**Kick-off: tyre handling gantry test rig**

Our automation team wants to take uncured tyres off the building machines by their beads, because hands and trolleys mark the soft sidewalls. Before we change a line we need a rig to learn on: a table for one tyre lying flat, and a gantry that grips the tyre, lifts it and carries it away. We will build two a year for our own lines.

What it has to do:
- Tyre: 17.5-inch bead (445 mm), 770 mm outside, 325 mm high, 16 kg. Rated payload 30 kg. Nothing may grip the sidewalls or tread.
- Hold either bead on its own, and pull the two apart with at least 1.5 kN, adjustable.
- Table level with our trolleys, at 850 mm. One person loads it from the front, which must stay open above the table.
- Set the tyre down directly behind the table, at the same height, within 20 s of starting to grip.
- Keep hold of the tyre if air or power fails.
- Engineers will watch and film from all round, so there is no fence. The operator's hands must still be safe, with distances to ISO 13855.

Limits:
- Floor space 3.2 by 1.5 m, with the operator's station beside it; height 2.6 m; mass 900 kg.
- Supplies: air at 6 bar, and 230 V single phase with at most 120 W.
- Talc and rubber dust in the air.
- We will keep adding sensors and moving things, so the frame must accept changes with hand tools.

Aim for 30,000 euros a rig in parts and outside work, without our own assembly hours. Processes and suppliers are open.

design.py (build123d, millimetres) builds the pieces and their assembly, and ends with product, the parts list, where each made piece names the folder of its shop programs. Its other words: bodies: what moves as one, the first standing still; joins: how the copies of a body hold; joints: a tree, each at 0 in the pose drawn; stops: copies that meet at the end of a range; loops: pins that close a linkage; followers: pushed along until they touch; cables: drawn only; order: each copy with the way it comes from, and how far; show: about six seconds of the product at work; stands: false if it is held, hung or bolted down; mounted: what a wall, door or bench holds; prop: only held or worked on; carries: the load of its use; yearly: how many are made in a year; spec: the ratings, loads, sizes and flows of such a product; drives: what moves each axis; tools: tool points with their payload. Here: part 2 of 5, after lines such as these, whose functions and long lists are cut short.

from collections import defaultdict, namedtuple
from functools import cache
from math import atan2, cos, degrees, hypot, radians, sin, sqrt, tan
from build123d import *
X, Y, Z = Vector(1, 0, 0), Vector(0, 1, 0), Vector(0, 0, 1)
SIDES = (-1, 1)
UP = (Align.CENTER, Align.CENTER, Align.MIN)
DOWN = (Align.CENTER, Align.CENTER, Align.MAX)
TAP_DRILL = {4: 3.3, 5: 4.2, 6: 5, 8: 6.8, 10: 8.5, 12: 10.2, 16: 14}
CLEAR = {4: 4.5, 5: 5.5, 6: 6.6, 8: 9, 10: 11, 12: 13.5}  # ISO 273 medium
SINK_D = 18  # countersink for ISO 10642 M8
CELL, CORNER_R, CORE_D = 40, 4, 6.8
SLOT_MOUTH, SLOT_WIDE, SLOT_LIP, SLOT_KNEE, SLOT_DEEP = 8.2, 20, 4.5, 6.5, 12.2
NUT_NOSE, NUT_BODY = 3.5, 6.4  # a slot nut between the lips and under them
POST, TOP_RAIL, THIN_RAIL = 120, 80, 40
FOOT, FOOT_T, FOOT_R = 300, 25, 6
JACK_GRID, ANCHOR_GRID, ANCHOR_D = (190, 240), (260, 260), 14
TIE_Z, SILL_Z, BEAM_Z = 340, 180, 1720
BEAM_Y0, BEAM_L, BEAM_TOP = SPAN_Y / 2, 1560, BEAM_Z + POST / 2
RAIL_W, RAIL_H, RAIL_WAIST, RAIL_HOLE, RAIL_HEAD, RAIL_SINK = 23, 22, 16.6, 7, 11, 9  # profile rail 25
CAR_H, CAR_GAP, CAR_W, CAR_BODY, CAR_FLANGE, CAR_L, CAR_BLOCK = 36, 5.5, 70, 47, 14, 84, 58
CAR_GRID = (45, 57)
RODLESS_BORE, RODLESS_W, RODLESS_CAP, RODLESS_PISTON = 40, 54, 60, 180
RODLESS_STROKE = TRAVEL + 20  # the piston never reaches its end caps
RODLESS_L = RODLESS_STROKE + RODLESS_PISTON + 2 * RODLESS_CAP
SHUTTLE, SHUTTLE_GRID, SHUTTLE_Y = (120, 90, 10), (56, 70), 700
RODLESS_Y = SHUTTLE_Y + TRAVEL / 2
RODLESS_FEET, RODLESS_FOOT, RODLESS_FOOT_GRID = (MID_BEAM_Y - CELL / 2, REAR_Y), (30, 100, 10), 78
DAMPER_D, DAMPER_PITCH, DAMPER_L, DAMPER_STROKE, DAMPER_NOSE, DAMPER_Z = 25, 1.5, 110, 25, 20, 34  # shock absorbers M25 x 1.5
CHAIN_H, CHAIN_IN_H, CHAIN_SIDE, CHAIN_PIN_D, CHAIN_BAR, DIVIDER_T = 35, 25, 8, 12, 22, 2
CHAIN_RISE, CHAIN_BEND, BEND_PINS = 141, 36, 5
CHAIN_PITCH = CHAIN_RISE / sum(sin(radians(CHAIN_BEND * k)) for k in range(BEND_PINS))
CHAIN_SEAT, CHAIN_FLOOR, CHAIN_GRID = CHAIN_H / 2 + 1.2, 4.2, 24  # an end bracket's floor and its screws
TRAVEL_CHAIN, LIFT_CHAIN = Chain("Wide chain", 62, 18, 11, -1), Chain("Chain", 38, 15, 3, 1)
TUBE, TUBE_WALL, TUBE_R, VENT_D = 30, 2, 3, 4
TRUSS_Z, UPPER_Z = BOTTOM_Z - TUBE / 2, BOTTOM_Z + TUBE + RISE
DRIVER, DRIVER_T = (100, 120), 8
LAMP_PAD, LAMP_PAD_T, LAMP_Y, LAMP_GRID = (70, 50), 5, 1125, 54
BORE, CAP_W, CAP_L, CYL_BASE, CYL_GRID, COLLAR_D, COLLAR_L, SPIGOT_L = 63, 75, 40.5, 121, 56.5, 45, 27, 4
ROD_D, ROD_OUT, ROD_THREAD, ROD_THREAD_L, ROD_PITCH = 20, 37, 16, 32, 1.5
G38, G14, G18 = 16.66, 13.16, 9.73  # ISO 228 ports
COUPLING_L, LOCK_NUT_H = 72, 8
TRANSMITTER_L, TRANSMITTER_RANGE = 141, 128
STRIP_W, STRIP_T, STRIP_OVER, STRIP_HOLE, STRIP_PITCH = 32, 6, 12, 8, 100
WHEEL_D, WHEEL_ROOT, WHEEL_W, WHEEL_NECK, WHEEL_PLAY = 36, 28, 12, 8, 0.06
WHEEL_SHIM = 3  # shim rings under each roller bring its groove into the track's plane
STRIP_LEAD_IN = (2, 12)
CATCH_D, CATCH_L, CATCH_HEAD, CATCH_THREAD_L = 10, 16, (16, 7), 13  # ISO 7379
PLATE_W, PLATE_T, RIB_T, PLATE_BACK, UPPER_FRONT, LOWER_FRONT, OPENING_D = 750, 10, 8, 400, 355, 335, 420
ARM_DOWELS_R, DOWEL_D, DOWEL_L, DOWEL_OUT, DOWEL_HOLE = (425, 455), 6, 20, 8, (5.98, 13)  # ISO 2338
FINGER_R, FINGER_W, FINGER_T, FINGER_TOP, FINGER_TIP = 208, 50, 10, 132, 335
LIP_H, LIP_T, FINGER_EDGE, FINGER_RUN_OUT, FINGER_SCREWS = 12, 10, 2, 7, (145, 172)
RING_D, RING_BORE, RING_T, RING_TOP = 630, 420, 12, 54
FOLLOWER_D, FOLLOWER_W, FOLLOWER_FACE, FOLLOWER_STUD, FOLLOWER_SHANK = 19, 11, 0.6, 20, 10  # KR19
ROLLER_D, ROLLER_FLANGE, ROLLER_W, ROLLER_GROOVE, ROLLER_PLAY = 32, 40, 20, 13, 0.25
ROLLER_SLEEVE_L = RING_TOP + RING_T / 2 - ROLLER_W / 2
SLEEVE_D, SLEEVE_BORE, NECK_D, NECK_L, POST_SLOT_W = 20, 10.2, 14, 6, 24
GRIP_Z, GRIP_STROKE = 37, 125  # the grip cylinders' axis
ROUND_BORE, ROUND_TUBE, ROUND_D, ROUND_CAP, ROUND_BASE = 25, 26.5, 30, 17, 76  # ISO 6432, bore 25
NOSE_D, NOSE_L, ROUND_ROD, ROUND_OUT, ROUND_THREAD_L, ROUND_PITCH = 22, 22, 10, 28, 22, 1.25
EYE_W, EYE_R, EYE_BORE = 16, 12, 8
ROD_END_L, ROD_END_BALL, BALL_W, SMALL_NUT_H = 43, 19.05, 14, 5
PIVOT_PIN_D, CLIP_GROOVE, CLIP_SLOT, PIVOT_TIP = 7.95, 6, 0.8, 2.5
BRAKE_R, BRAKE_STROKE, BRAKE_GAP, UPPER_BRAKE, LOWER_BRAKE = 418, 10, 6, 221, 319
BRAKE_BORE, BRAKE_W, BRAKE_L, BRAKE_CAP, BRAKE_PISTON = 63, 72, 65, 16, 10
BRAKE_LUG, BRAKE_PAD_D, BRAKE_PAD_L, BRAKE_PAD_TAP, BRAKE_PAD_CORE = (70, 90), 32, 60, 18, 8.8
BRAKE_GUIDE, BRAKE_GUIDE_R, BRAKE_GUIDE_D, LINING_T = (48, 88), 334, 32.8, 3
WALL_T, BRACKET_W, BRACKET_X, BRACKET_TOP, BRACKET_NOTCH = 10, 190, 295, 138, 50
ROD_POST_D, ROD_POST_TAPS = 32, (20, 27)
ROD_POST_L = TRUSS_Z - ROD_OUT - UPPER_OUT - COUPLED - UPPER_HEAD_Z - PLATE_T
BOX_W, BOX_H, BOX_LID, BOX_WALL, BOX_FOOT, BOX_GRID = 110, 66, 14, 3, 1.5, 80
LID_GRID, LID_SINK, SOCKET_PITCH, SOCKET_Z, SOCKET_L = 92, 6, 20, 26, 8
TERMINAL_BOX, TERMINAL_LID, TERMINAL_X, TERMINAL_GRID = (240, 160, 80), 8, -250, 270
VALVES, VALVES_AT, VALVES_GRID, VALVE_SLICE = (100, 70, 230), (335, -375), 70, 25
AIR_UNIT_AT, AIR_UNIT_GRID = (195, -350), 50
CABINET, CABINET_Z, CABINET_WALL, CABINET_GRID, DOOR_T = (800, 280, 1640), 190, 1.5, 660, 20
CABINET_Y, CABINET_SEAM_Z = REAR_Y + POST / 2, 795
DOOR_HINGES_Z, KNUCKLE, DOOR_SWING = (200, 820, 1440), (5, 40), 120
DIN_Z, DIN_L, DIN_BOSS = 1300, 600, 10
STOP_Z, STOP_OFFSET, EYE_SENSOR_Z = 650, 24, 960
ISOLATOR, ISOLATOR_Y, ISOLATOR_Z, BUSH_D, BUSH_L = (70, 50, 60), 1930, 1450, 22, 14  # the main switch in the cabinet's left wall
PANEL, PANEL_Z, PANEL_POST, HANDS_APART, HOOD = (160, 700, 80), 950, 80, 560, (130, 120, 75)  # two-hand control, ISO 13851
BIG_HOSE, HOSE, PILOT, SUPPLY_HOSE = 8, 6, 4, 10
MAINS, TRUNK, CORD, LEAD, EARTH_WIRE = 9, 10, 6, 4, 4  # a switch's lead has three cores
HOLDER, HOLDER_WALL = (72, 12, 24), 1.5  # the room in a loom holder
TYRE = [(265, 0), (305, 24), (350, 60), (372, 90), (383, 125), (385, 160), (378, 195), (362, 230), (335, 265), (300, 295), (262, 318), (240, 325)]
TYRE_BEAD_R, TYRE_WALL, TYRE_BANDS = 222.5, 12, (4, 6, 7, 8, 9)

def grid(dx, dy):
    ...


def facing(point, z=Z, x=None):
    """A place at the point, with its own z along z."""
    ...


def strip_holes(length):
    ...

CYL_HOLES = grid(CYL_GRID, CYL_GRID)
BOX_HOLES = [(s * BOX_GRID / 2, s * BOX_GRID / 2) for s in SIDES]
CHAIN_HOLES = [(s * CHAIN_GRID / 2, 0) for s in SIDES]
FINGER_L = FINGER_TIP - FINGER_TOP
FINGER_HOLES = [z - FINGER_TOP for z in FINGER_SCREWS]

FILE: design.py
def make_finger():
    """Lies along x with the lip up; the face that takes the bead is flat with broken edges"""
    run_out = FINGER_L - LIP_T - FINGER_RUN_OUT
    with BuildPart() as finger:
        with BuildSketch(Plane.XZ):
            Polygon((0, 0), (FINGER_L, 0), (FINGER_L, FINGER_T + LIP_H), (FINGER_L - LIP_T, FINGER_T + LIP_H), (FINGER_L - LIP_T, FINGER_T), (0, FINGER_T), align=None)
        extrude(amount=FINGER_W / 2, both=True)
        chamfer(finger.faces().sort_by(Axis.Z)[-1].edges(), FINGER_EDGE)
        with BuildSketch(Plane.YZ):
            with Locations((-FINGER_W / 2, FINGER_T), (FINGER_W / 2, FINGER_T)):
                RegularPolygon(FINGER_EDGE, 4)
        extrude(amount=run_out, mode=Mode.SUBTRACT)
        with Locations(*[(run_out, s * FINGER_W / 2, FINGER_T) for s in SIDES]):
            Cone(0, FINGER_EDGE, FINGER_EDGE, align=DOWN, mode=Mode.SUBTRACT)
        with Locations(*[(x, 0, FINGER_T) for x in FINGER_HOLES]):
            CounterSinkHole(CLEAR[8] / 2, SINK_D / 2, counter_sink_angle=90)
    return finger.part


EDGE = 0.5  # lead-in on turned ends
DRIVE_POST_L = RING_TOP + GRIP_Z - BALL_W / 2
PIVOT_BODY_L = GRIP_Z - EYE_W / 2 - PLATE_T
PIVOT_GROOVE_Z = PIVOT_BODY_L + EYE_W + 0.1
PIVOT_L = PIVOT_GROOVE_Z + CLIP_SLOT + PIVOT_TIP
PIVOT_TAP = (12, 14.5)  # thread and drill


def make_roller_sleeve():
    with BuildPart() as sleeve:
        Cylinder(SLEEVE_D / 2, ROLLER_SLEEVE_L, align=UP)
        Hole(SLEEVE_BORE / 2)
        chamfer(sleeve.edges().filter_by(GeomType.CIRCLE), EDGE)
    return sleeve.part


def make_drive_post():
    with BuildPart() as post:
        with BuildSketch(Plane.XZ):
            Polygon((0, 0), (SLEEVE_D / 2 - EDGE, 0), (SLEEVE_D / 2, EDGE), (SLEEVE_D / 2, DRIVE_POST_L - NECK_L), (NECK_D / 2, DRIVE_POST_L), (0, DRIVE_POST_L), align=None)
        revolve()
        Hole(SLEEVE_BORE / 2)
        chamfer(post.edges().filter_by(GeomType.CIRCLE).group_by(SortBy.RADIUS)[0], EDGE)
    return post.part


def make_pivot_pin():
    with BuildPart() as pin:
        Cylinder(SLEEVE_D / 2, PIVOT_BODY_L, align=UP)
        Cylinder(PIVOT_PIN_D / 2, PIVOT_L, align=UP)
        chamfer(pin.edges().filter_by(GeomType.CIRCLE).filter_by(lambda e: e.radius > PIVOT_PIN_D / 2 + 1 or e.center().Z > PIVOT_GROOVE_Z), EDGE)
        with BuildSketch(Plane.XZ):
            with Locations((CLIP_GROOVE / 2, PIVOT_GROOVE_Z)):
                Rectangle(2, CLIP_SLOT, align=Align.MIN)  # for DIN 6799 6
        revolve(mode=Mode.SUBTRACT)
        with Locations(facing((0, 0, 0), -Z)):
            CounterSinkHole(8 / 2, 8 / 2 + EDGE, PIVOT_TAP[0], 90)
        Hole(TAP_DRILL[8] / 2, PIVOT_TAP[1])
    return pin.part


def make_rod_post():
    with BuildPart() as post:
        Cylinder(ROD_POST_D / 2, ROD_POST_L, align=UP)
        chamfer(post.edges().filter_by(GeomType.CIRCLE), EDGE)
        Hole(TAP_DRILL[12] / 2)
        with Locations(facing((0, 0, 0), -Z)):
            CounterSinkHole(12 / 2, 12 / 2 + EDGE, ROD_POST_TAPS[0], 90)
        with Locations((0, 0, ROD_POST_L)):
            CounterSinkHole(ROD_THREAD / 2, ROD_THREAD / 2 + EDGE, ROD_POST_TAPS[1], 90)
            Hole((ROD_THREAD - ROD_PITCH) / 2, ROD_POST_TAPS[1] + 3)
    return post.part


def make_brake_pad():
    with BuildPart() as pad:
        Cylinder(BRAKE_PAD_D / 2, BRAKE_PAD_L, align=UP)
        chamfer(pad.edges().filter_by(GeomType.CIRCLE), EDGE)
        with Locations(facing((0, 0, 0), -Z)):
            CounterSinkHole(ROUND_ROD / 2, ROUND_ROD / 2 + EDGE, BRAKE_PAD_TAP, 90)
        Hole(BRAKE_PAD_CORE / 2, BRAKE_PAD_TAP + 3)
    return pad.part


def make_brake_lining():
    with BuildPart() as lining:
        with BuildSketch():
            Circle(BRAKE_PAD_D / 2 - EDGE)
        extrude(amount=LINING_T)
    return lining.part


# ---------------------------------------------------------------- Standard parts

KEY = {4: 3, 5: 4, 6: 5, 8: 6, 10: 8, 12: 10}
CAP_HEAD = {4: 7, 5: 8.5, 6: 10, 8: 13, 10: 16, 12: 18}


def screw(kind, d, length):
    """ISO 4762 cap, ISO 7380 button, ISO 7380-2 flanged button or ISO 10642 countersunk screw."""
    head = {"cap": [(CAP_HEAD[d] / 2, 0), (CAP_HEAD[d] / 2, 0.9 * d), (CAP_HEAD[d] / 2 - 0.1 * d, d), (0, d)],
            "button": [(0.875 * d, 0), (0.875 * d, 0.08 * d), (0.72 * d, 0.31 * d), (0.42 * d, 0.55 * d), (0, 0.55 * d)],
            "flanged": [(1.11 * d, 0), (1.11 * d, 0.19 * d), (0.76 * d, 0.19 * d), (0.62 * d, 0.4 * d), (0.42 * d, 0.55 * d), (0, 0.55 * d)],
            "sunk": [(1.12 * d, 0), (0, 0)]}[kind]
    with BuildPart() as part:
        with BuildSketch(Plane.XZ):
            Polygon((0, -length), (d / 2 - 0.6, -length), (d / 2, 0.6 - length), (d / 2, -0.62 * d if kind == "sunk" else 0), *head, align=None)
        revolve()
        with BuildSketch(Plane.XY.offset(head[-1][1])):
            RegularPolygon((KEY[d] if kind == "cap" else 0.625 * d) / 2, 6, major_radius=False)
        extrude(amount=-0.4 * d, mode=Mode.SUBTRACT)
    return part.part


def hexagon(flats, height, bore=0):
    with BuildPart() as part:
        with BuildSketch():
            RegularPolygon(flats / 2, 6, major_radius=False)
        extrude(amount=height)
        if bore:
            Hole(bore / 2)
    return part.part


def washer(bore, outside, thickness):
    with BuildPart() as part:
        Cylinder(outside / 2, thickness, align=UP)
        Hole(bore / 2)
    return part.part


def make_dowel():
    with BuildPart() as dowel:
        Cylinder(DOWEL_D / 2, DOWEL_L, align=UP)
        chamfer(dowel.edges().filter_by(GeomType.CIRCLE), 0.6)
    return dowel.part


def make_catch_screw():
    """Its shoulder bears on z = 0."""
    with BuildPart() as part:
        Cylinder(8 / 2, CATCH_THREAD_L, align=DOWN)
        Cylinder(CATCH_D / 2, CATCH_L, align=UP)
        with Locations((0, 0, CATCH_L)):
            Cylinder(CATCH_HEAD[0] / 2, CATCH_HEAD[1], align=UP)
        ends = part.edges().group_by(Axis.Z)
        chamfer(ends[0] + ends[-1], 0.6)
        with BuildSketch(Plane.XY.offset(CATCH_L + CATCH_HEAD[1])):
            RegularPolygon(KEY[6] / 2, 6, major_radius=False)
        extrude(amount=-4, mode=Mode.SUBTRACT)
    return part.part


def hex_bolt(length, washer=0):
    """M12. An anchor bolt has its washer under the head; its length in the concrete is left off"""
    with BuildPart() as bolt:
        Cylinder(12 / 2, length, align=DOWN)
        if washer:
            Cylinder(24 / 2, washer, align=UP)
        with Locations((0, 0, washer)):
            add(hexagon(18, 7.5))
    return bolt.part


def make_slot_nut(thread):
    with BuildPart() as nut:
        with BuildSketch(Plane.YZ.offset(-8)):
            half = [(4.35, -NUT_BODY), (6.75, -4), (6.75, 0), (3.9, 0), (3.9, NUT_NOSE)]
            Polygon(*half, *[(-y, z) for y, z in reversed(half)], align=None)
        extrude(amount=22)
        with Locations((11.5, 0, -NUT_BODY)):
            Cylinder(1.5, 1.3, align=DOWN)  # the sprung ball
        Hole(thread / 2)
    return nut.part


def make_e_clip():
    with BuildPart() as clip:
        with BuildSketch():
            Circle(6)
            Circle(CLIP_GROOVE / 2, mode=Mode.SUBTRACT)
            Rectangle(7, 5.3, align=(Align.MIN, Align.CENTER), mode=Mode.SUBTRACT)
        extrude(amount=0.7)
    return clip.part


def make_tube_plug():
    """Its three ribs are 27.4 across when free, and are drawn as pressed in."""
    inside = TUBE - 2 * TUBE_WALL
    with BuildPart() as plug:
        with BuildSketch():
            RectangleRounded(TUBE, TUBE, TUBE_R)
        extrude(amount=4)
        with BuildSketch():
            Rectangle(inside - 3, inside - 3)
        extrude(amount=-14)
        with BuildSketch(*[Plane.XY.offset(z) for z in (-2, -6, -10)]):
            RectangleRounded(inside + 0.08, inside + 0.08, TUBE_R - TUBE_WALL)
        extrude(amount=-2)
        Box(inside - 7, inside - 7, 14, align=DOWN, mode=Mode.SUBTRACT)
    return plug.part


# ---------------------------------------------------------------- Guides and rollers

def rail_section(play):
    w, n, h = RAIL_W / 2 + play, RAIL_WAIST / 2 + play, RAIL_H
    half = [(w, -play), (w, 0.45 * h), (n, 0.58 * h), (n, 0.68 * h), (w, 0.8 * h), (w, 0.95 * h + play), (w - 0.05 * h, h + play)]
    with BuildSketch(Plane.YZ) as section:
        Polygon(*half, *[(-y, z) for y, z in reversed(half)], align=None)
    return section.sketch


def profile_rail(length, holes, dowels=()):
    with BuildPart() as rail:
        extrude(rail_section(0), amount=length, dir=X)
        with Locations(*[(x, 0, RAIL_H) for x in holes]):
            CounterBoreHole(RAIL_HOLE / 2, RAIL_HEAD / 2, RAIL_SINK)
        for x in dowels:
            with Locations((x, 0, 0)):
                Hole(DOWEL_D / 2 + 0.01, DOWEL_OUT + 1)
    return rail.part


def make_carriage():
    with BuildPart() as carriage:
        with Locations((0, 0, CAR_H)):
            Box(CAR_BLOCK, CAR_BODY, CAR_H - CAR_GAP, align=DOWN)
            Box(CAR_BLOCK, CAR_W, CAR_FLANGE, align=DOWN)
        with Locations((0, 0, CAR_GAP)):
            Box(CAR_L, CAR_BODY - 1.5, CAR_H - CAR_GAP - 1.5, align=UP)  # end caps and wipers
        extrude(rail_section(0.05), amount=CAR_L, both=True, mode=Mode.SUBTRACT)
        with Locations((0, 0, CAR_H)), GridLocations(*CAR_GRID, 2, 2):
            Hole(8 / 2, CAR_FLANGE)
    return carriage.part


def track_strip(length):
    """Along z, with its V edge toward +x."""
    with BuildPart() as strip:
        with BuildSketch():
            Polygon((0, -STRIP_T / 2), (STRIP_W - STRIP_T / 2, -STRIP_T / 2), (STRIP_W - 0.5, -0.5), (STRIP_W - 0.5, 0.5), (STRIP_W - STRIP_T / 2, STRIP_T / 2), (0, STRIP_T / 2), align=None)
        extrude(amount=length)
        with BuildSketch(Plane.XZ):
            for z, inward in ((0, 1), (length, -1)):
                Polygon((STRIP_W - STRIP_LEAD_IN[0], z), (STRIP_W, z), (STRIP_W, z + inward * STRIP_LEAD_IN[1]), align=None)
        extrude(amount=STRIP_T, dir=Y, both=True, mode=Mode.SUBTRACT)
        with Locations(*[facing((STRIP_HOLE, 0, z), Y) for z in strip_holes(length)]):
            Hole(CLEAR[5] / 2, STRIP_T)
    return strip.part


def make_v_roller():
    """The hexagon turns its eccentric bush against the track, and the screw in the middle clamps it."""
    mid, flank = WHEEL_NECK + WHEEL_W / 2, (WHEEL_D - WHEEL_ROOT) / 2
    with BuildPart() as roller:
        with BuildSketch(Plane.XZ):
            Polygon((0, -WALL_T), (5, -WALL_T), (5, WHEEL_SHIM), (8, WHEEL_SHIM), (8, WHEEL_NECK), (WHEEL_D / 2, WHEEL_NECK), (WHEEL_D / 2, mid - flank), (WHEEL_ROOT / 2, mid),
                    (WHEEL_D / 2, mid + flank), (WHEEL_D / 2, WHEEL_NECK + WHEEL_W), (0, WHEEL_NECK + WHEEL_W), align=None)
        revolve()
        with Locations((0, 0, WHEEL_NECK + WHEEL_W)):
            add(hexagon(19, 6))
        with BuildSketch(Plane.XY.offset(WHEEL_NECK + WHEEL_W + 6)):
            RegularPolygon(KEY[10] / 2, 6, major_radius=False)
        extrude(amount=-5, mode=Mode.SUBTRACT)
    return roller.part


def make_ring_roller():
    with BuildPart() as roller:
        Cylinder(ROLLER_FLANGE / 2, ROLLER_W - 2)
        Cylinder(ROLLER_FLANGE / 2, ROLLER_GROOVE, mode=Mode.SUBTRACT)
        Cylinder(ROLLER_D / 2, ROLLER_GROOVE)
        Cylinder(8, ROLLER_W)  # inner ring
        Hole(10.05 / 2)
    return roller.part


def make_cam_follower():
    with BuildPart() as follower:
        Cylinder(8 / 2, FOLLOWER_STUD, align=DOWN)
        Cylinder(15 / 2, FOLLOWER_FACE, align=UP)
        with Locations((0, 0, FOLLOWER_FACE)):
            Cylinder(FOLLOWER_D / 2, FOLLOWER_W, align=UP)
        with BuildSketch(Plane.XY.offset(FOLLOWER_FACE + FOLLOWER_W)):
            RegularPolygon(2, 6, major_radius=False)
        extrude(amount=-4, mode=Mode.SUBTRACT)
    return follower.part


def chain_cheeks(inside):
    """The two sides of a link: pins at x = 0, and their eyes one pitch further on."""
    width, lap = inside + 2 * CHAIN_SIDE, (inside + CHAIN_SIDE) / 2
    with BuildPart() as cheeks:
        with BuildSketch(Plane.XZ):
            with Locations((CHAIN_PITCH / 2, 0)):
                SlotCenterToCenter(CHAIN_PITCH, CHAIN_H)
        extrude(amount=width / 2, both=True)
        Box(4 * CHAIN_PITCH, inside, CHAIN_H, mode=Mode.SUBTRACT)
        with Locations(*[facing((0, s * (lap - 0.1), 0), s * Y) for s in SIDES]):
            Box(CHAIN_H + 2, CHAIN_H + 2, width, align=UP, mode=Mode.SUBTRACT)
            Cylinder(CHAIN_PIN_D / 2, width / 2 - lap, align=UP)
        with Locations(facing((CHAIN_PITCH, 0, 0), Y)):
            Box(CHAIN_H + 2, CHAIN_H + 2, 2 * lap + 0.2, mode=Mode.SUBTRACT)
            Hole(CHAIN_PIN_D / 2 + 0.1, width)
    return cheeks.part


def chain_link(chain):
    with BuildPart() as link:
        add(chain_cheeks(chain.inside))
        with Locations(*[(CHAIN_PITCH / 2, 0, s * (CHAIN_H + CHAIN_IN_H) / 4) for s in SIDES]):
            Box(CHAIN_BAR, chain.inside, (CHAIN_H - CHAIN_IN_H) / 2)  # crossbars
        with Locations((CHAIN_PITCH / 2, 0, 0)):
            Box(8, chain.inside, DIVIDER_T)  # a shelf parts the two layers
            if chain == TRAVEL_CHAIN:
                Box(8, DIVIDER_T, CHAIN_IN_H)  # a separator parts the head's lines from the gantry's
    return link.part


def chain_bracket(chain):
    with BuildPart() as bracket:
        add(chain_cheeks(chain.inside))
        with Locations((CHAIN_PITCH / 2, 0, -CHAIN_SEAT)):
            Box(CHAIN_GRID + 14, chain.inside - 0.4, CHAIN_FLOOR, align=UP)
            Box(8, chain.inside + 2 * CHAIN_SIDE, CHAIN_FLOOR, align=UP)
            with Locations(*CHAIN_HOLES):
                Hole(CLEAR[6] / 2, CHAIN_FLOOR)
        with Locations((CHAIN_PITCH / 2, 0, 0)):
            Box(8, chain.inside, 4)  # strain relief: each line is tied to this bar
    return bracket.part


PLUNGER_BUTTON, PLUNGER_ROD, PLUNGER_PISTON, PLUNGER_L = (16, 8), 8, (16, 10), 80


def make_shock_absorber():
    """Its nose lies on z = 0 and is the hard stop."""
    with BuildPart() as body:
        Cylinder(DAMPER_D / 2, DAMPER_L, align=DOWN)
        chamfer(body.edges().filter_by(GeomType.CIRCLE), 1)
        Hole(PLUNGER_BUTTON[0] / 2 + 0.2, PLUNGER_BUTTON[1] + 0.5)
        Hole(PLUNGER_ROD / 2 + 0.1, PLUNGER_L)
        with Locations((0, 0, -PLUNGER_L - 0.05)):
            Cylinder(PLUNGER_PISTON[0] / 2 + 0.1, PLUNGER_PISTON[1] + DAMPER_STROKE + 0.1, align=UP, mode=Mode.SUBTRACT)
        with Locations((0, 0, -DAMPER_L)), GridLocations(2 * 23, 1, 2, 1):
            Box(23, DAMPER_D, 10, align=UP, mode=Mode.SUBTRACT)  # spanner flats
    return body.part


def make_shock_plunger():
    """Drawn pushed in."""
    with BuildPart() as plunger:
        Cylinder(PLUNGER_BUTTON[0] / 2, PLUNGER_BUTTON[1], align=DOWN)
        Cylinder(PLUNGER_ROD / 2, PLUNGER_L, align=DOWN)
        with Locations((0, 0, -PLUNGER_L)):
            Cylinder(PLUNGER_PISTON[0] / 2, PLUNGER_PISTON[1], align=UP)
        chamfer(plunger.edges().group_by(Axis.Z)[-1], 1)
    return plunger.part


# ---------------------------------------------------------------- Pneumatics

SWITCH_FLOOR = CAP_W / 2 - 4.8


def lift_ports(stroke):
    return -CAP_L / 2, CAP_L / 2 - CYL_BASE - stroke


def lift_cylinder(stroke):
    """The front face lies on z = 0, the rod points to +z, and the ports face +y."""
    length = CYL_BASE + stroke
    with BuildPart() as body:
        with Locations((0, 0, -CAP_L / 2), (0, 0, CAP_L / 2 - length)):
            Box(CAP_W, CAP_W, CAP_L)
        fillet(body.edges().filter_by(Axis.Z), 7.5)
        with BuildSketch(Plane.XY.offset(-CAP_L)):
            RectangleRounded(CAP_W - 3, CAP_W - 3, 9)
            with PolarLocations(SWITCH_FLOOR + 3, 4), GridLocations(1, 24, 1, 2):
                Rectangle(6, 5.2, mode=Mode.SUBTRACT)  # switch slots
            Circle(BORE / 2, mode=Mode.SUBTRACT)
        extrude(amount=2 * CAP_L - length)
        Cylinder(COLLAR_D / 2, COLLAR_L, align=UP)
        with Locations((0, 0, -length)):
            Cylinder(COLLAR_D / 2, SPIGOT_L, align=DOWN)
        ends = body.edges().group_by(Axis.Z)
        chamfer(ends[0] + ends[-1], 1)
        Hole(ROD_D / 2 + 0.1, CAP_L)
        with Locations((0, 0, 0), (0, 0, -length)), Locations(*CYL_HOLES):
            Hole(8 / 2, 16)
        with Locations(*[facing((0, CAP_W / 2, z), Y) for z in lift_ports(stroke)]):
            Hole(G38 / 2, 10)
        with Locations(*[facing((22, CAP_W / 2, z), Y) for z in lift_ports(stroke)]):
            Hole(3, 1.5)  # cushion screws
    return body.part


def lift_rod(stroke):
    with BuildPart() as rod:
        with Locations((0, 0, CAP_L - CYL_BASE - stroke + 0.1)):
            Cylinder(BORE / 2 - 0.1, CYL_BASE - 2 * CAP_L - 0.2, align=UP)  # piston
            Cylinder(ROD_D / 2, CYL_BASE + stroke - CAP_L + ROD_OUT - 0.1, align=UP)
        with Locations((0, 0, ROD_OUT - 3.5)), GridLocations(2 * 17, 1, 2, 1):
            Box(17, ROD_D, 7, mode=Mode.SUBTRACT)  # spanner flats
        with Locations((0, 0, ROD_OUT)):
            Cylinder(ROD_THREAD / 2, ROD_THREAD_L, align=UP)
        chamfer(rod.edges().group_by(Axis.Z)[-1], 1)
    return rod.part


def make_rod_coupling():
    """Takes the rod at z = 0, and has its own stud at the other end."""
    with BuildPart() as coupling:
        add(hexagon(27, 24))
        with Locations((0, 0, 24)):
            Cylinder(21, COUPLING_L - 36, align=UP)
        with Locations((0, 0, COUPLING_L - 12)):
            add(hexagon(19, 12))
        with Locations((0, 0, COUPLING_L)):
            Cylinder(ROD_THREAD / 2, ROD_THREAD_L, align=UP)
        Hole(ROD_THREAD / 2, ROD_THREAD_L)
    return coupling.part


def round_ports(stroke):
    return -ROUND_CAP / 2, EYE_R - ROUND_BASE - stroke + ROUND_CAP / 2


def round_cylinder(stroke):
    """The shoulder lies on z = 0, the rod points to +z, the ports face +y, and the pivot runs along x."""
    pivot = ROUND_BASE + stroke
    with BuildPart() as body:
        with Locations(*[(0, 0, z) for z in round_ports(stroke)]):
            Cylinder(ROUND_D / 2, ROUND_CAP)
        chamfer(body.edges().filter_by(GeomType.CIRCLE), 0.5)
        Cylinder(ROUND_TUBE / 2, pivot - EYE_R, align=DOWN)
        Cylinder(NOSE_D / 2, NOSE_L, align=UP)
        with Locations((0, 0, -pivot)):
            Box(EYE_W, 2 * EYE_R, EYE_R, align=UP)
        with Locations(facing((0, 0, -pivot), X)):
            Cylinder(EYE_R, EYE_W)
            Hole(EYE_BORE / 2, EYE_W)
        with Locations((0, 0, -ROUND_CAP)):
            Cylinder(ROUND_BORE / 2, pivot - EYE_R - 2 * ROUND_CAP, align=DOWN, mode=Mode.SUBTRACT)
        Hole(ROUND_ROD / 2 + 0.1, NOSE_L)
        with Locations(*[facing((0, ROUND_D / 2, z), Y) for z in round_ports(stroke)]):
            Hole(G18 / 2, 7)
    return body.part


def round_rod(stroke):
    low = EYE_R - ROUND_BASE - stroke + ROUND_CAP + 0.1
    with BuildPart() as rod:
        with Locations((0, 0, low)):
            Cylinder(ROUND_BORE / 2 - 0.1, -ROUND_CAP - stroke - low - 0.1, align=UP)  # piston
            Cylinder(ROUND_ROD / 2, ROUND_OUT + ROUND_THREAD_L - low, align=UP)
        chamfer(rod.edges().group_by(Axis.Z)[-1], 0.75)
    return rod.part


BRAKE_PORT, BRAKE_SWITCH_X = (0, BRAKE_W / 2, -BRAKE_CAP / 2), BRAKE_W / 2 - 3


def make_brake_cylinder():
    """Springs behind the piston push the rod out, and air in front of it draws it in. The shoulder lies on z = 0."""
    with BuildPart() as body:
        with BuildSketch():
            RectangleRounded(BRAKE_W, BRAKE_W, 14)
            with GridLocations(2 * BRAKE_SWITCH_X + 6, 1, 2, 1):
                Rectangle(6, 5.2, mode=Mode.SUBTRACT)  # switch slots
        extrude(amount=-BRAKE_L)
        Cylinder(NOSE_D / 2, NOSE_L, align=UP)
        with Locations((0, 0, -BRAKE_CAP)):
            Cylinder(BRAKE_BORE / 2, BRAKE_PISTON + BRAKE_STROKE, align=DOWN, mode=Mode.SUBTRACT)
        Hole(ROUND_ROD / 2 + 0.1, NOSE_L)
        with Locations(facing(BRAKE_PORT, Y)):
            Hole(G18 / 2, 7)
        with Locations((0, 0, -BRAKE_L)):
            Hole(6, 2)  # breather
            with GridLocations(*[BRAKE_W - 22] * 2, 2, 2):
                Hole(4.5, 2)  # screws of the spring cover
    return body.part


def make_brake_piston_rod():
    low = 0.1 - BRAKE_CAP - BRAKE_PISTON - BRAKE_STROKE
    with BuildPart() as rod:
        with Locations((0, 0, low)):
            Cylinder(BRAKE_BORE / 2 - 0.1, BRAKE_PISTON - 0.2, align=UP)
            Cylinder(ROUND_ROD / 2, ROUND_OUT + ROUND_THREAD_L - low, align=UP)
        chamfer(rod.edges().group_by(Axis.Z)[-1], 0.75)
    return rod.part


def make_rod_end():
    """The ball's bore runs along x, and the shank points to -z."""
    with BuildPart() as eye:
        Cylinder(13, 10.5, rotation=(0, 90, 0))
        with Locations((0, 0, -ROD_END_L)):
            Cylinder(7.5, ROD_END_L - 12, align=UP)
            add(hexagon(17, 6.5))
            Hole(ROUND_ROD / 2, 20)
        Sphere(ROD_END_BALL / 2 + 0.03, rotation=(0, 90, 0), mode=Mode.SUBTRACT)
    return eye.part


def make_rod_end_ball():
    with BuildPart() as ball:
        Sphere(ROD_END_BALL / 2)
        Box(ROD_END_BALL, ROD_END_BALL, BALL_W, mode=Mode.INTERSECT)
        Hole(10.02 / 2)
    return ball.part


RODLESS_PORTS = [s * (RODLESS_L - RODLESS_CAP) / 2 for s in SIDES]
SHUTTLE_Z = TRUSS_Z - DRIVER_T - BEAM_TOP


def make_rodless_cylinder():
    """Along x, standing on z = 0, with its two mounting feet."""
    with BuildPart() as body:
        Box(RODLESS_L, RODLESS_W, RODLESS_W, align=UP)
        chamfer(body.edges().filter_by(Axis.X).group_by(Axis.Z)[-1], 5)
        with Locations(*[(y - RODLESS_Y, 0) for y in RODLESS_FEET]):
            Box(*RODLESS_FOOT, align=UP)
            with GridLocations(1, RODLESS_FOOT_GRID, 1, 2):
                Hole(CLEAR[8] / 2, RODLESS_FOOT[2])
        with Locations((0, 0, RODLESS_W / 2)):
            Cylinder(RODLESS_BORE / 2, RODLESS_STROKE + RODLESS_PISTON, rotation=(0, 90, 0), mode=Mode.SUBTRACT)
            Box(RODLESS_STROKE + RODLESS_PISTON, 10, RODLESS_W, align=UP, mode=Mode.SUBTRACT)  # the slot under the sealing band
        with Locations((0, 0, 36)), GridLocations(1, RODLESS_W, 1, 2):
            Box(RODLESS_L - 2 * RODLESS_CAP, 6, 5.2, mode=Mode.SUBTRACT)  # switch slots
        with Locations(*[facing((x, -RODLESS_W / 2, RODLESS_W / 2), -Y) for x in RODLESS_PORTS]):
            Hole(G14 / 2, 10)
    return body.part


def make_rodless_shuttle():
    with BuildPart() as shuttle:
        with Locations((0, 0, RODLESS_W / 2)):
            Cylinder(RODLESS_BORE / 2 - 0.1, RODLESS_PISTON, rotation=(0, 90, 0))
            Box(SHUTTLE[0], 9.6, SHUTTLE_Z - RODLESS_W / 2, align=UP)
        with Locations((0, 0, SHUTTLE_Z)):
            Box(*SHUTTLE, align=DOWN)
            with GridLocations(*SHUTTLE_GRID, 2, 2):
                Hole(8 / 2, SHUTTLE[2])
    return shuttle.part


Elbow = namedtuple("Elbow", "thread flats body height reach tube")
ORIFICE_D = 2.8  # in the stem of each travel elbow; holds the gantry's steady speed under 1 m/s if a throttle is lost
CHECK_VALVE, TRAVEL_ELBOW, GRIP_ELBOW = Elbow(G38, 22, 22, 19, 28, 8), Elbow(G14, 17, 16, 15, 23, 8), Elbow(G18, 13, 12, 12, 19, 6)


def elbow(size):
    """A push-in banjo with a throttle screw; the thread points to -z, and the tube goes in from +x."""
    with BuildPart() as fitting:
        Cylinder(size.thread / 2, 6, align=DOWN)
        add(hexagon(size.flats, 4))
        Cylinder(size.body / 2, size.height + size.body / 2, align=UP)
        Cylinder(size.body / 4, size.height + size.body / 2 + 4, align=UP)
        with Locations(facing((0, 0, size.height), X)):
            Cylinder(size.tube / 2 + 2.5, size.reach, align=UP)
            Cylinder(size.tube / 2 + 0.1, size.reach, align=UP, mode=Mode.SUBTRACT)
        Hole(ORIFICE_D / 2 if size == TRAVEL_ELBOW else size.tube / 2 - 1, size.height)
    return fitting.part


PILOT_PORTS = [Pos(0, s * 10.5, 38) for s in SIDES]  # one taps the valve's own line, and the other opens it


def make_check_valve():
    with BuildPart() as valve:
        add(elbow(CHECK_VALVE))
        with BuildSketch(Plane.XY.offset(27)):
            SlotCenterPoint((0, 0), (0, PILOT_PORTS[1].position.Y), 12)
        extrude(amount=4)
        with Locations(*PILOT_PORTS):
            Cylinder(4.5, 8, align=DOWN)
            Hole(PILOT / 2 + 0.1, 8)
        with Locations(facing((0, 8, 15), Y)):
            Cylinder(4, 8, align=UP)  # the button that lets the trapped air out through the throttle
    return valve.part


# One valve for each drive, from the bottom up: the side of its ports, their number and tube, and the cylinders that it feeds
Valve = namedtuple("Valve", "side ports tube cylinders")
VALVE_OF = {"lower grip": Valve(-1, 2, HOSE, 2), "lower brake": Valve(-1, 1, HOSE, 1), "upper lift": Valve(1, 2, BIG_HOSE, 2), "upper grip": Valve(1, 2, HOSE, 2),
            "upper brake": Valve(1, 1, HOSE, 1), "travel": Valve(1, 2, BIG_HOSE, 1), "lower lift": Valve(1, 2, BIG_HOSE, 2)}
VALVE_ROWS = {drive: 40 + VALVE_SLICE * k for k, drive in enumerate(VALVE_OF)}
VALVE_PORTS_Y, Y_FITTING = (16, -16), 12


def outlet(drive, port, cylinder):
    """Two cylinders share a port through a Y fitting."""
    side, ports, tube, count = VALVE_OF[drive]
    return facing((side * VALVES[0] / 2, VALVE_PORTS_Y[port] + Y_FITTING * ((count - 1) / 2 - cylinder), VALVE_ROWS[drive]), side * X)


VALVE_INLETS = [facing((0, VALVES[1] / 2, z), Y) for z in (162, 25)]  # air, and the multi-pole plug
AIR_PORTS = [facing((x, 30, z), Y) for x, z in ((-18, 162), (18, 162), (0, 182))]  # air in, air out, and the dump valve's plug


def make_valve_terminal():
    w, d, h = VALVES
    with BuildPart() as valves:
        Box(w, d, h, align=UP)
        with Locations(*[(0, -d / 2, z) for z in VALVE_ROWS.values()]):
            Box(w - 8, 24, VALVE_SLICE - 4)  # a valve
            with Locations(facing((-30, -12, 0), -Y), facing((30, -12, 0), -Y)):
                Hole(2.5, 1)  # manual overrides
        for drive, valve in VALVE_OF.items():
            with Locations(*[outlet(drive, port, k) for port in range(valve.ports) for k in range(valve.cylinders)]):
                Cylinder(7, 8, align=UP)
                Hole(valve.tube / 2 + 0.1, 12)
        with Locations(facing((-w / 2, 0, VALVE_ROWS["lower lift"]), -X, Y)):
            Box(50, VALVE_SLICE - 4, 14, align=UP)  # regulator of the lower lift's down stroke, with its knob and gauge
            with GridLocations(26, 1, 2, 1):
                Cylinder(9.5, 30, align=UP)
        with Locations(*[facing((-VALVE_OF[grip].side * w / 2, y, VALVE_ROWS[grip]), -VALVE_OF[grip].side * X) for grip in ("lower grip", "upper grip") for y in VALVE_PORTS_Y]):
            Cylinder(4, 5, align=UP)  # bleed buttons of the check blocks
        with Locations(*[facing((s * 28, d / 2, h - 22), Y) for s in SIDES]):
            Cylinder(9, 24, align=UP)  # exhaust silencers
        with Locations(*VALVE_INLETS):
            Cylinder(9, 8, align=UP)
            Hole(SUPPLY_HOSE / 2 + 0.1, 12)
        with GridLocations(VALVES_GRID, 1, 2, 1):
            Hole(6 / 2, 14)
    return valves.part


def make_air_unit():
    """Shut-off and dump valve, filter regulator, gauge and pressure switch, on a stand."""
    with BuildPart() as unit:
        Box(AIR_UNIT_GRID + 20, 60, 12, align=UP)
        with Locations((0, 27, 0)):
            Box(AIR_UNIT_GRID + 20, 6, 190, align=UP)
        with Locations((0, 0, 135)):
            Box(AIR_UNIT_GRID + 20, 56, 55, align=UP)
            Cylinder(22, 100, align=DOWN)  # filter bowl
            Cylinder(19, 110, align=UP)  # knob
        with Locations(facing((0, -28, 162), -Y)):
            Cylinder(20, 16, align=UP)  # gauge
        with Locations(*AIR_PORTS):
            Hole(SUPPLY_HOSE / 2 + 0.1, 12)
        with GridLocations(AIR_UNIT_GRID, 1, 2, 1):
            Hole(6 / 2, 12)
    return unit.part


def make_air_plug():
    """Its hose goes in at z = 0."""
    with BuildPart() as plug:
        Cylinder(10, 26, align=UP)
        Cylinder(6, 46, align=UP)
        Hole(SUPPLY_HOSE / 2 + 0.1, 12)
        Hole(3.6)
    return plug.part


# ---------------------------------------------------------------- Electrics

BOX_SOCKETS = {name: [Rot(0, 0, turn) * facing((BOX_W / 2, k * SOCKET_PITCH, SOCKET_Z), X) for k in row]
               for name, turn, row in (("right", 0, (-1, 1)), ("rear", 90, range(-2, 3)), ("left", 180, (-1, 1)))}
TERMINAL_SOCKETS = [facing((x, TERMINAL_BOX[1], 40), Y) for x in range(-105, 106, 30)]


def make_mains_plug():
    """Its cord goes in at z = 0."""
    with BuildPart() as plug:
        Cone(8, 18.5, 35, align=UP)
        with Locations((0, 0, 35)):
            Cylinder(18.5, 20, align=UP)
            with GridLocations(19, 1, 2, 1):
                Cylinder(2.4, 39, align=UP)
        Hole(MAINS / 2 + 0.1, 12)
    return plug.part


def make_slot_switch():
    with BuildPart() as switch:
        Box(30, 5, 5, align=UP)
    return switch.part


def make_position_transmitter():
    with BuildPart() as transmitter:
        Box(TRANSMITTER_L, 5, 5, align=UP)
        with Locations((TRANSMITTER_L / 2 - 10, 0, 5)):
            Box(20, 8, 7, align=UP)  # teach button and lamps
    return transmitter.part


def make_barrel_switch():
    """Clips on a round cylinder whose axis is z."""
    with BuildPart() as switch:
        with BuildSketch():
            Rectangle(ROUND_TUBE / 2 + 9, 18, align=(Align.MIN, Align.CENTER))
            Circle(ROUND_TUBE / 2, mode=Mode.SUBTRACT)
        extrude(amount=10, both=True)
    return switch.part


def make_junction_box():
    with BuildPart() as box:
        with BuildSketch():
            RectangleRounded(BOX_W, BOX_W, 8)
        extrude(amount=BOX_H - BOX_LID)
        with BuildSketch(Plane.XY.offset(BOX_FOOT + BOX_WALL)):
            RectangleRounded(BOX_W - 2 * BOX_WALL, BOX_W - 2 * BOX_WALL, 5)
        extrude(amount=BOX_H, mode=Mode.SUBTRACT)
        with Locations(*BOX_HOLES):
            Cylinder(6, 14, align=UP)
        with GridLocations(LID_GRID, LID_GRID, 2, 2):
            Cylinder(7, BOX_H - BOX_LID, align=UP)
        with Locations(*BOX_HOLES, *[(x, y, BOX_H - BOX_LID) for x, y in grid(LID_GRID, LID_GRID)]):
            Hole(4 / 2, 12)
        Box(14, 60, 18, align=UP)  # terminal strip
        with PolarLocations(0, 2, 0, 180):
            Box(BOX_W, BOX_GRID - 20, BOX_FOOT, align=UP, mode=Mode.SUBTRACT)  # it stands on four feet
        with Locations(*[socket for side in BOX_SOCKETS.values() for socket in side]):
            Cylinder(6, SOCKET_L, align=UP)
            with Locations((0, 0, SOCKET_L)):
                Hole(CORD / 2 + 0.1, SOCKET_L)
        with Locations(*[facing((x, -BOX_W / 2, SOCKET_Z), -Y) for x in (-22, 22)]):
            Hole(12, 0.8)  # spare entries
    return box.part


def make_junction_lid():
    with BuildPart() as lid:
        with BuildSketch():
            RectangleRounded(BOX_W + 1, BOX_W + 1, 8.5)
        extrude(amount=BOX_LID)
        fillet(lid.faces().sort_by(Axis.Z)[-1].edges(), 2)
        with BuildSketch():
            RectangleRounded(BOX_W - 2 * BOX_WALL, BOX_W - 2 * BOX_WALL, 5)
        extrude(amount=BOX_LID - BOX_WALL, mode=Mode.SUBTRACT)
        with GridLocations(LID_GRID, LID_GRID, 2, 2):
            Cylinder(7, BOX_LID - 1, align=UP)
            with Locations((0, 0, BOX_LID)):
                CounterBoreHole(CLEAR[4] / 2, 4, LID_SINK)
    return lid.part


TERMINAL_LID_SCREWS = [(x, TERMINAL_BOX[1] / 2 + y) for x, y in grid(TERMINAL_BOX[0] - 18, TERMINAL_BOX[1] - 18)]

def make_terminal_box():
    """Its front wall lies on y = 0."""
    w, d, h = TERMINAL_BOX
    with BuildPart() as box:
        with Locations((0, d / 2, 0)):
            Box(w, d, h - TERMINAL_LID, align=UP)
            with Locations((0, 0, 3)):
                Box(w - 6, d - 6, h, align=UP, mode=Mode.SUBTRACT)
            Box(w - 100, 30, 30, align=UP)  # terminal row
        with Locations(*[(x, y, h - TERMINAL_LID) for x, y in TERMINAL_LID_SCREWS]):
            Cylinder(7, 20, align=DOWN)
            Hole(4 / 2, 12)
        Box(TERMINAL_GRID + 24, 3, 45, align=(Align.CENTER, Align.MIN, Align.MIN))  # mounting flange
        with Locations(*[facing((s * TERMINAL_GRID / 2, 0, 25), Y) for s in SIDES]):
            Hole(CLEAR[8] / 2, 4)
        with Locations(*TERMINAL_SOCKETS):
            Cylinder(9, SOCKET_L, align=UP)
            with Locations((0, 0, SOCKET_L)):
                Hole(TRUNK / 2 + 0.1, SOCKET_L)
    return box.part


def make_terminal_lid():
    w, d, h = TERMINAL_BOX
    with BuildPart() as lid:
        with Locations((0, d / 2, h - TERMINAL_LID)):
            Box(w, d, TERMINAL_LID, align=UP)
            fillet(lid.faces().sort_by(Axis.Z)[-1].edges(), 3)
            Box(w - 6, d - 6, TERMINAL_LID - 3, align=UP, mode=Mode.SUBTRACT)
        with Locations(*[(x, y, h - TERMINAL_LID) for x, y in TERMINAL_LID_SCREWS]):
            Cylinder(7, TERMINAL_LID - 2, align=UP)
            Hole(CLEAR[4] / 2, TERMINAL_LID)
    return lid.part


MODULES = {"Mains terminals": (-282, (36, 75, 70)), "Circuit breaker": (-242, (36, 75, 90)), "Power supply": (-195, (40, 115, 125)), "Fuse module": (-135, (36, 75, 90)),
           "Controller": (0, (200, 75, 100)), "Two-hand relay": (119, (22.5, 115, 100)), "Safety relay": (170, (45, 115, 100))}  # place and size
MODULE_Y, LEDGE = CABINET_Y + DIN_BOSS + 1, 15
WIRING_Y, DEEP_WIRING_Y = (MODULE_Y + MODULES[name][1][1] - LEDGE / 2 for name in ("Controller", "Safety relay"))
ON_TIE_Z = TIE_Z + POST / 2 + 4
EARTH_X, STRAP_Z, STUD_L, LUG_T, LUG_L = 330, 1000, 12, 0.8, 26
STUDS = {"mains": facing((-EARTH_X, CABINET_Y + CABINET_WALL, 1150), Y, Z), "frame": facing((-EARTH_X, CABINET_Y + CABINET_WALL, 400), Y, -Z),
         "door": facing((CABINET[0] / 2 - CABINET_WALL, CABINET_Y + CABINET[1] - 70, STRAP_Z), -X, -Z),
         "left door": facing((CABINET_WALL - CABINET[0] / 2, CABINET_Y + CABINET[1] - 70, STRAP_Z), X, -Z)}  # M8 earth studs
DOOR_STUD = facing((EARTH_X, DOOR_T - CABINET_WALL, STRAP_Z - CABINET_Z), -Y, -Z)
FRAME_EARTH = facing((80 - EARTH_X, CABINET_Y, SILL_Z - CELL), Y, -X)
CABINET_AT = Pos(0, CABINET_Y, CABINET_Z)
ISOLATOR_AT = facing((CABINET_WALL - CABINET[0] / 2, ISOLATOR_Y, ISOLATOR_Z), -X, Z)

# Lanes of the loom, across it and above its middle: two layers, and a fifth of its diameter or more beside each line
LAYER, PACK, HEAD_LANE, NEAR, FAR, OUTSIDE, TRAVEL_LANE = 6.75, 7.5, -16, 6.5, 17, 26.5, -35.5
HEAD_LANES = [(k - 1.5) * PACK for k in range(4)]
CORD_LANES = [(HEAD_LANE + HEAD_LANES[1], LAYER), (HEAD_LANE + HEAD_LANES[0], LAYER), (OUTSIDE, -LAYER), (OUTSIDE, LAYER)]
Gland = namedtuple("Gland", "at out d")
GLANDS = {"mains": Gland((MODULES["Mains terminals"][0] + 4, WIRING_Y, CABINET_Z), -Z, MAINS), "table": Gland((70, WIRING_Y, CABINET_Z), -Z, TRUNK),
          "stop": Gland((CABINET[0] / 2, DEEP_WIRING_Y, ON_TIE_Z), X, CORD), "sensor": Gland((CABINET[0] / 2, CABINET_Y + 20, ON_TIE_Z), X, LEAD),
          "panel": Gland((MODULES["Two-hand relay"][0], DEEP_WIRING_Y, CABINET_Z), -Z, CORD), "safety": Gland((MODULES["Safety relay"][0] - 16, DEEP_WIRING_Y, CABINET_Z), -Z, CORD),
          "earth": Gland((-EARTH_X, CABINET_Y + 30, CABINET_Z), -Z, EARTH_WIRE),
          **{f"gantry {k}": Gland((CABINET[0] / 2, WIRING_Y + across, 1400 + 25 * k), X, CORD) for k, (across, above) in enumerate(CORD_LANES)},
          **{f"travel {k}": Gland((-45 - 20 * k, CABINET_Y, 1600), -Y, LEAD) for k in range(2)}}
CABINET_HOLES = [(s * CABINET_GRID / 2, z) for s in SIDES for z in (SILL_Z + CELL, BEAM_Z + CELL)]


def make_cabinet():
    """Its back lies on y = 0 toward the table, and it opens to +y."""
    w, d, h = CABINET
    with BuildPart() as cabinet:
        with Locations((0, d / 2, 0)):
            Box(w, d, h, align=UP)
        with Locations((0, d / 2 + CABINET_WALL, h / 2)):
            Box(w - 2 * CABINET_WALL, d, h - 2 * CABINET_WALL, mode=Mode.SUBTRACT)
        with Locations((0, 0, DIN_Z - CABINET_Z)):
            Box(DIN_L, DIN_BOSS, 27, align=(Align.CENTER, Align.MIN, Align.CENTER))
            with Locations((0, DIN_BOSS, 0)):
                Box(DIN_L, 1, 35, align=(Align.CENTER, Align.MIN, Align.CENTER))  # top-hat rail, EN 60715
        with Locations(*[facing((x, 0, z - CABINET_Z), Y) for x, z in CABINET_HOLES]):
            Hole(CLEAR[8] / 2, 4)
        for gland in GLANDS.values():
            with Locations(facing(Vector(gland.at) - (0, CABINET_Y, CABINET_Z), gland.out)):
                add(hexagon(gland.d + 12, 5))
                Cylinder(gland.d / 2 + 5, 14, align=UP)
                Hole(gland.d / 2 + 0.05, 14)
        with Locations(*[CABINET_AT.inverse() * stud for stud in STUDS.values()]):
            Cylinder(8 / 2, STUD_L, align=UP)
        with Locations(CABINET_AT.inverse() * ISOLATOR_AT):
            Hole(BUSH_D / 2 + 0.25, 4)
        with Locations((0, 0, CABINET_SEAM_Z - CABINET_Z)):
            Box(w, CABINET_WALL, 5, mode=Mode.SUBTRACT)  # seam between the two back panels
        with Locations(*[Pos(w / 2, d, z) for z in DOOR_HINGES_Z], *[Pos(-w / 2, d, z) * Rot(0, 180, 0) for z in DOOR_HINGES_Z]):
            Cylinder(KNUCKLE[0] + 0.1, KNUCKLE[1] + 0.2, align=UP, mode=Mode.SUBTRACT)
            Cylinder(*KNUCKLE, align=DOWN)
            Box(DOOR_T - 2, 10, KNUCKLE[1], rotation=(0, 0, 90 - DOOR_SWING), align=(Align.MIN, Align.MAX, Align.MAX))  # stops the open leaf
        with Locations((0, d - 20, h)), GridLocations(500, 1, 2, 1):
            Box(110, 40, 12, align=UP)  # lifting plates and their bolts
            Cylinder(8, 40, align=UP)
            with Locations((0, 0, 40)):
                add(hexagon(24, 10))
    return cabinet.part


def make_cabinet_door():
    """The right leaf; turned over, it is the left one."""
    w, d, h = CABINET
    with BuildPart() as door:
        Box(w / 2, DOOR_T, h, align=(Align.MIN, Align.MIN, Align.MIN))
        with Locations((CABINET_WALL, 0, CABINET_WALL)):
            Box(w / 2 - 2 * CABINET_WALL, DOOR_T - CABINET_WALL, h - 2 * CABINET_WALL, align=(Align.MIN, Align.MIN, Align.MIN), mode=Mode.SUBTRACT)
        with Locations((50, DOOR_T, h / 2)):
            Box(30, 14, 160, align=(Align.CENTER, Align.MIN, Align.CENTER))  # handle and lock
        with Locations(DOOR_STUD):
            Cylinder(8 / 2, STUD_L, align=UP)
        with Locations(*[(w / 2, 0, z) for z in DOOR_HINGES_Z]):
            Cylinder(KNUCKLE[0] + 0.1, KNUCKLE[1] + 0.2, align=DOWN, mode=Mode.SUBTRACT)
            Cylinder(*KNUCKLE, align=UP)
    return door.part


def make_toothed_washer():
    with BuildPart() as washer:
        with BuildSketch():
            Circle(7.5)
            Circle(4.2, mode=Mode.SUBTRACT)
            with PolarLocations(7.5, 10):
                Rectangle(2.4, 1, mode=Mode.SUBTRACT)
        extrude(amount=LUG_T)
    return washer.part


LUG_MOUTH = facing((LUG_L, 0, 3.4), X)


def make_earth_lug():
    with BuildPart() as lug:
        Cylinder(7.5, LUG_T, align=UP)
        Box(LUG_L, 5, LUG_T, align=(Align.MIN, Align.CENTER, Align.MIN))
        Hole(4.2)
        with Locations(LUG_MOUTH):
            Cylinder(3.1, 10, align=DOWN)
            Hole(EARTH_WIRE / 2 + 0.05, 8)
    return lug.part


def din_module(w, d, h):
    """Clips on the top-hat rail, whose face is y = 0."""
    with BuildPart() as module:
        with Locations((0, -4, 0)):
            Box(w, d + 4, h, align=(Align.CENTER, Align.MIN, Align.CENTER))
        with Locations((0, d, h / 2), (0, d, -h / 2)):
            Box(w, 2 * LEDGE, 2 * LEDGE, mode=Mode.SUBTRACT)  # terminal ledges
        with BuildSketch(Plane.YZ):
            half = [(0, 17.5), (-1, 17.5), (-1, 16.9), (-2, 16.9), (-4, 17.8)]  # the catch behind the rail's flange, and its lead-in
            Polygon(*half, *[(y, -z) for y, z in reversed(half)], align=None)
        extrude(amount=w, both=True, mode=Mode.SUBTRACT)
    return module.part


def make_stop_station():
    with BuildPart() as station:
        with BuildSketch(), Locations((STOP_OFFSET, 0)):
            RectangleRounded(68, 68, 6)
        extrude(amount=53)
        Box(20, 110, 4, align=UP)
        with Locations((STOP_OFFSET, 0, 0)):
            Cylinder(12, 72, align=UP)
            with Locations((0, 0, 72)):
                Cylinder(20, 12, align=UP)
        fillet(station.faces().sort_by(Axis.Z)[-1].edges(), 6)
        with GridLocations(1, 92, 1, 2):
            Hole(CLEAR[6] / 2)
    return station.part


def make_main_switch():
    """It lies behind the wall at z = 0, and its threaded bush stands through it"""
    with BuildPart() as switch:
        Box(*ISOLATOR, align=DOWN)
        Cylinder(BUSH_D / 2, BUSH_L, align=UP)
    return switch.part


def make_switch_handle():
    with BuildPart() as handle:
        with BuildSketch():
            RectangleRounded(65, 65, 5)
        extrude(amount=5)
        Cylinder(29, 18, align=UP)
        Box(56, 14, 36, align=UP)
        Hole(BUSH_D / 2, BUSH_L)
        with Locations(facing((18, 0, 27), Y)):
            Hole(4, 8)  # for a padlock
    return handle.part


PANEL_GLAND = facing((0, PANEL_POST / 2, 70), Y)


def make_panel_base():
    with BuildPart() as base:
        with BuildSketch():
            RectangleRounded(FOOT, FOOT, FOOT_R)
        extrude(amount=FOOT_T)
        with GridLocations(*ANCHOR_GRID, 2, 2):
            Hole(ANCHOR_D / 2)
    return base.part


def make_control_panel():
    """A post and a desk with two hooded buttons, and a stop and a reset button between them; the operator stands toward -x."""
    w, length, h = PANEL
    with BuildPart() as panel:
        with BuildSketch(Plane.XY.offset(FOOT_T)):
            RectangleRounded(PANEL_POST, PANEL_POST, 6)
        extrude(amount=PANEL_Z - FOOT_T)
        with BuildSketch(Plane.XY.offset(PANEL_Z)):
            RectangleRounded(w, length, 12)
        extrude(amount=h)
        with Locations((0, 0, PANEL_Z + h)):
            with GridLocations(1, HANDS_APART, 1, 2):
                Box(*HOOD, align=UP)
                with Locations((-3, 0, 0)):
                    Box(HOOD[0], HOOD[1] - 6, HOOD[2] - 3, align=UP, mode=Mode.SUBTRACT)
                Cylinder(27.5, 22, align=UP)
            with Locations((0, 40)):
                Cylinder(12, 19, align=UP)
                with Locations((0, 0, 19)):
                    Cylinder(20, 12, align=UP)
            with Locations((0, -40)):
                Cylinder(14.5, 10, align=UP)
        with Locations(PANEL_GLAND):
            Cylinder(8, 14, align=UP)
            Hole(CORD / 2 + 0.05, 14)
    return panel.part


def make_loom_holder():
    """Its back lies on z = 0, and the loom runs along y."""
    w, length, h = HOLDER
    with BuildPart() as holder:
        with BuildSketch(Plane.XZ):
            with Locations((0, h / 2 + HOLDER_WALL)):
                RectangleRounded(w + 2 * HOLDER_WALL, h + 2 * HOLDER_WALL, 2 + HOLDER_WALL)
                RectangleRounded(w, h, 2, mode=Mode.SUBTRACT)
        extrude(amount=length / 2, both=True)
        Box(w - 10, 28, HOLDER_WALL, align=UP)
    return holder.part


def make_cable_tie():
    """Drawn shut round a truss tube, whose axis is z, and the hoses on its top."""
    with BuildPart() as tie:
        with BuildSketch():
            with Locations((0, (BIG_HOSE + 1.5) / 2)):
                RectangleRounded(TUBE + 2.4, TUBE + BIG_HOSE + 3.9, TUBE_R + 1.2)
                RectangleRounded(TUBE, TUBE + BIG_HOSE + 1.5, TUBE_R, mode=Mode.SUBTRACT)
        extrude(amount=2.4, both=True)
        with Locations((TUBE / 2 + 3.5, 0, 0)):
            Box(6, 8, 8)
    return tie.part


def make_tyre_sensor():
    with BuildPart() as sensor:
        Box(20, 70, 4, align=UP)
        Box(20, 32, 30, align=UP)
        with Locations(facing((-4, 0, 24), Z - X)):
            Cylinder(8, 14, align=UP)  # lens
        with GridLocations(1, 52, 1, 2):
            Hole(CLEAR[6] / 2)
    return sensor.part


def make_signal_lamp():
    with BuildPart() as lamp:
        Box(LAMP_PAD[0], 40, 5, align=UP)
        Box(40, 40, 80, align=UP)
        fillet(lamp.faces().sort_by(Axis.Z)[-1].edges(), 4)
        with GridLocations(LAMP_GRID, 1, 2, 1):
            Hole(CLEAR[5] / 2)
    return lamp.part


def make_tyre():
    middle = TYRE[-1][1] / 2
    inside = [(r - TYRE_WALL * (0.3 + 0.7 * (r - TYRE[-1][0]) / 145), z + TYRE_WALL * 1.4 * (middle - z) / middle) for r, z in TYRE]
    with BuildPart() as tyre:
        with BuildSketch(Plane.XZ):
            with BuildLine():
                Spline(*TYRE)
                Polyline(TYRE[-1], (TYRE_BEAD_R + 3, 2 * middle), (TYRE_BEAD_R, 2 * middle - 3), (TYRE_BEAD_R, inside[-1][1]), inside[-1])
                Spline(*inside)
                Polyline(inside[0], (TYRE_BEAD_R, inside[0][1]), (TYRE_BEAD_R, 3), (TYRE_BEAD_R + 3, 0), TYRE[0])
            make_face()
            with Locations(*[TYRE[k] for k in TYRE_BANDS]):
                Circle(3, mode=Mode.SUBTRACT)  # seams between the plies
        revolve()
    return tyre.part


# ---------------------------------------------------------------- Where each copy sits, and the order in which it goes in

PLACES, BODIES, JOINS, ORDER = defaultdict(list), defaultdict(list), [], []
JOINTS, LOOPS, STOPS, DRIVES = [], [], [], []
PORTS, PILOTS, SWITCHES = defaultdict(list), {}, defaultdict(list)  # where the hoses, pilot tubes and leads of each cylinder end


def point(place, *at):
    return [round(v, 4) for v in (place * Pos(*at)).position]


def way(place, direction=Z):
    return [round(v, 6) + 0 for v in (place * Pos(direction)).position - place.position]


def copy(piece, place, body="frame"):
    PLACES[piece].append(place)
    BODIES[body].append(f"{piece}-{len(PLACES[piece])}")
    return BODIES[body][-1]


def step(steps, names, source=Z, travel=40):
    steps.append({"put": list(names), "from": list(source), "travel": travel})
    return names


def put(steps, piece, places, body="frame", source=Z, travel=40):
    """Copies that each come from a direction of their own place: screws from their head's side."""
    names, batches = [], defaultdict(list)
    for place in places:
        names.append(copy(piece, place, body))
        batches[tuple(way(place, source))].append(names[-1])
    for direction, batch in batches.items():
        step(steps, batch, direction, travel)
    return names


def group(steps, name, inner, source=Z, travel=40):
    steps.append({"group": name, "steps": inner})
    step(steps, ["@" + name], source, travel)


def join(kind, names, *others):
    JOINS.extend([name, other, kind] for name in names for other in others)


def slide(name, on, moves, at, axis, ends, stops=None):
    JOINTS.append({"name": name, "type": "slide", "on": on, "moves": moves, "at": list(at), "axis": list(axis), "range": [round(e, 3) for e in ends]})
    STOPS.extend({"joint": name, "at": round(e, 3), "between": stops} for e in ends if stops)


def hinge(name, on, moves, at, axis, ends, **more):
    JOINTS.append({"name": name, "type": "hinge", "on": on, "moves": moves, "at": list(at), "axis": list(axis), "range": [round(e, 3) for e in ends], **more})


def nut_at(at, out, along):
    """A slot nut under the lips, at a point of a profile's face."""
    return facing(Vector(at) - out * SLOT_LIP, out, along)


def connectors(steps, place, cores, z, out):
    return put(steps, "Connector screw", [place * facing(Vector(x, y, z) + out * SLOT_LIP, out) for x, y in cores])


def rail(piece, bar, start, along, nuts=(), small_nuts=(), source=Z, travel=900):
    """A level bar gets its slot nuts and connector screws on the bench, and then slides down the slots of its posts."""
    steps, place = [], facing(start, along, Z.cross(along))
    name, = put(steps, piece, [place], source=Y)
    for size, seats in ((8, nuts), (6, small_nuts)):
        if seats:
            put(steps, f"Slot nut M{size}", [nut_at(at, out, along) for at, out in seats], source=X, travel=bar.length + 30)
    connectors(steps, place, bar.start, 0, -Z)
    connectors(steps, place, bar.end, bar.length, Z)
    group(ORDER, name, steps, source, travel)
    return name


def air_drive(joint, parts, newtons, speed):
    """The peak is the pistons' force at 6 bar, or that of a brake's springs, and the seals take a tenth of it."""
    DRIVES.append({"joint": joint, "by": parts, "rated": round(0.9 * newtons), "peak": newtons, "speed": speed})


def elbows(steps, piece, size, places, body, cylinder):
    put(steps, piece, places, body)
    PORTS[cylinder] += [(body, place * facing((size.reach, 0, size.height), X)) for place in places]


def switches(steps, piece, places, body, cylinder, on, source=Z):
    join("clamp", put(steps, piece, places, body, source), on)
    SWITCHES[cylinder] += places


def lift_unit(steps, label, place, stroke, out, body, moved, tubes, sensors):
    """A lift cylinder with its port valves and the rod's lock nut. Each sensor has its face, and how far the rod stands out at its middle."""
    inner = []
    pair = step(inner, [copy(f"{label} cylinder", place, body), copy(f"{label} piston rod", place * Pos(0, 0, out), moved)])
    put(inner, "Rod lock nut", [place * Pos(0, 0, out + ROD_OUT)], moved)
    valves = [place * facing((0, CAP_W / 2, z), Y, d) for z, d in zip(lift_ports(stroke), tubes)]
    elbows(inner, "Check valve", CHECK_VALVE, valves, body, pair[0])
    PILOTS[pair[0]] = (body, valves)
    for piece, face, at in sensors:
        switches(inner, piece, [place * facing((face * SWITCH_FLOOR, 12, at - CYL_BASE / 2 - stroke), face * X, Z)], body, pair[0], pair[0])
    group(steps, pair[0], inner, Z if body == "gantry" else -Z, 520)
    return pair


def chain_turn(pin, bend):
    """The angle at a pin when the bend begins that many pitches from the fixed end."""
    return CHAIN_BEND * max(0, min(1, pin - bend + 1, bend + BEND_PINS - pin))


def chain_places(chain, first_pin):
    """The fixed bracket, the links and the moving bracket, each at its first pin."""
    places = [first_pin * Pos(-CHAIN_PITCH, 0, 0)]
    for pin in range(chain.links + 1):
        places.append(places[-1] * Pos(CHAIN_PITCH, 0, 0) * Rot(0, -chain_turn(pin, chain.bend), 0))
    return places


def chain_seats(places):
    """The faces that the two brackets are screwed to."""
    return [place * Pos(CHAIN_PITCH / 2, 0, -CHAIN_SEAT) for place in (places[0], places[-1] * Rot(180, 0, 0))]
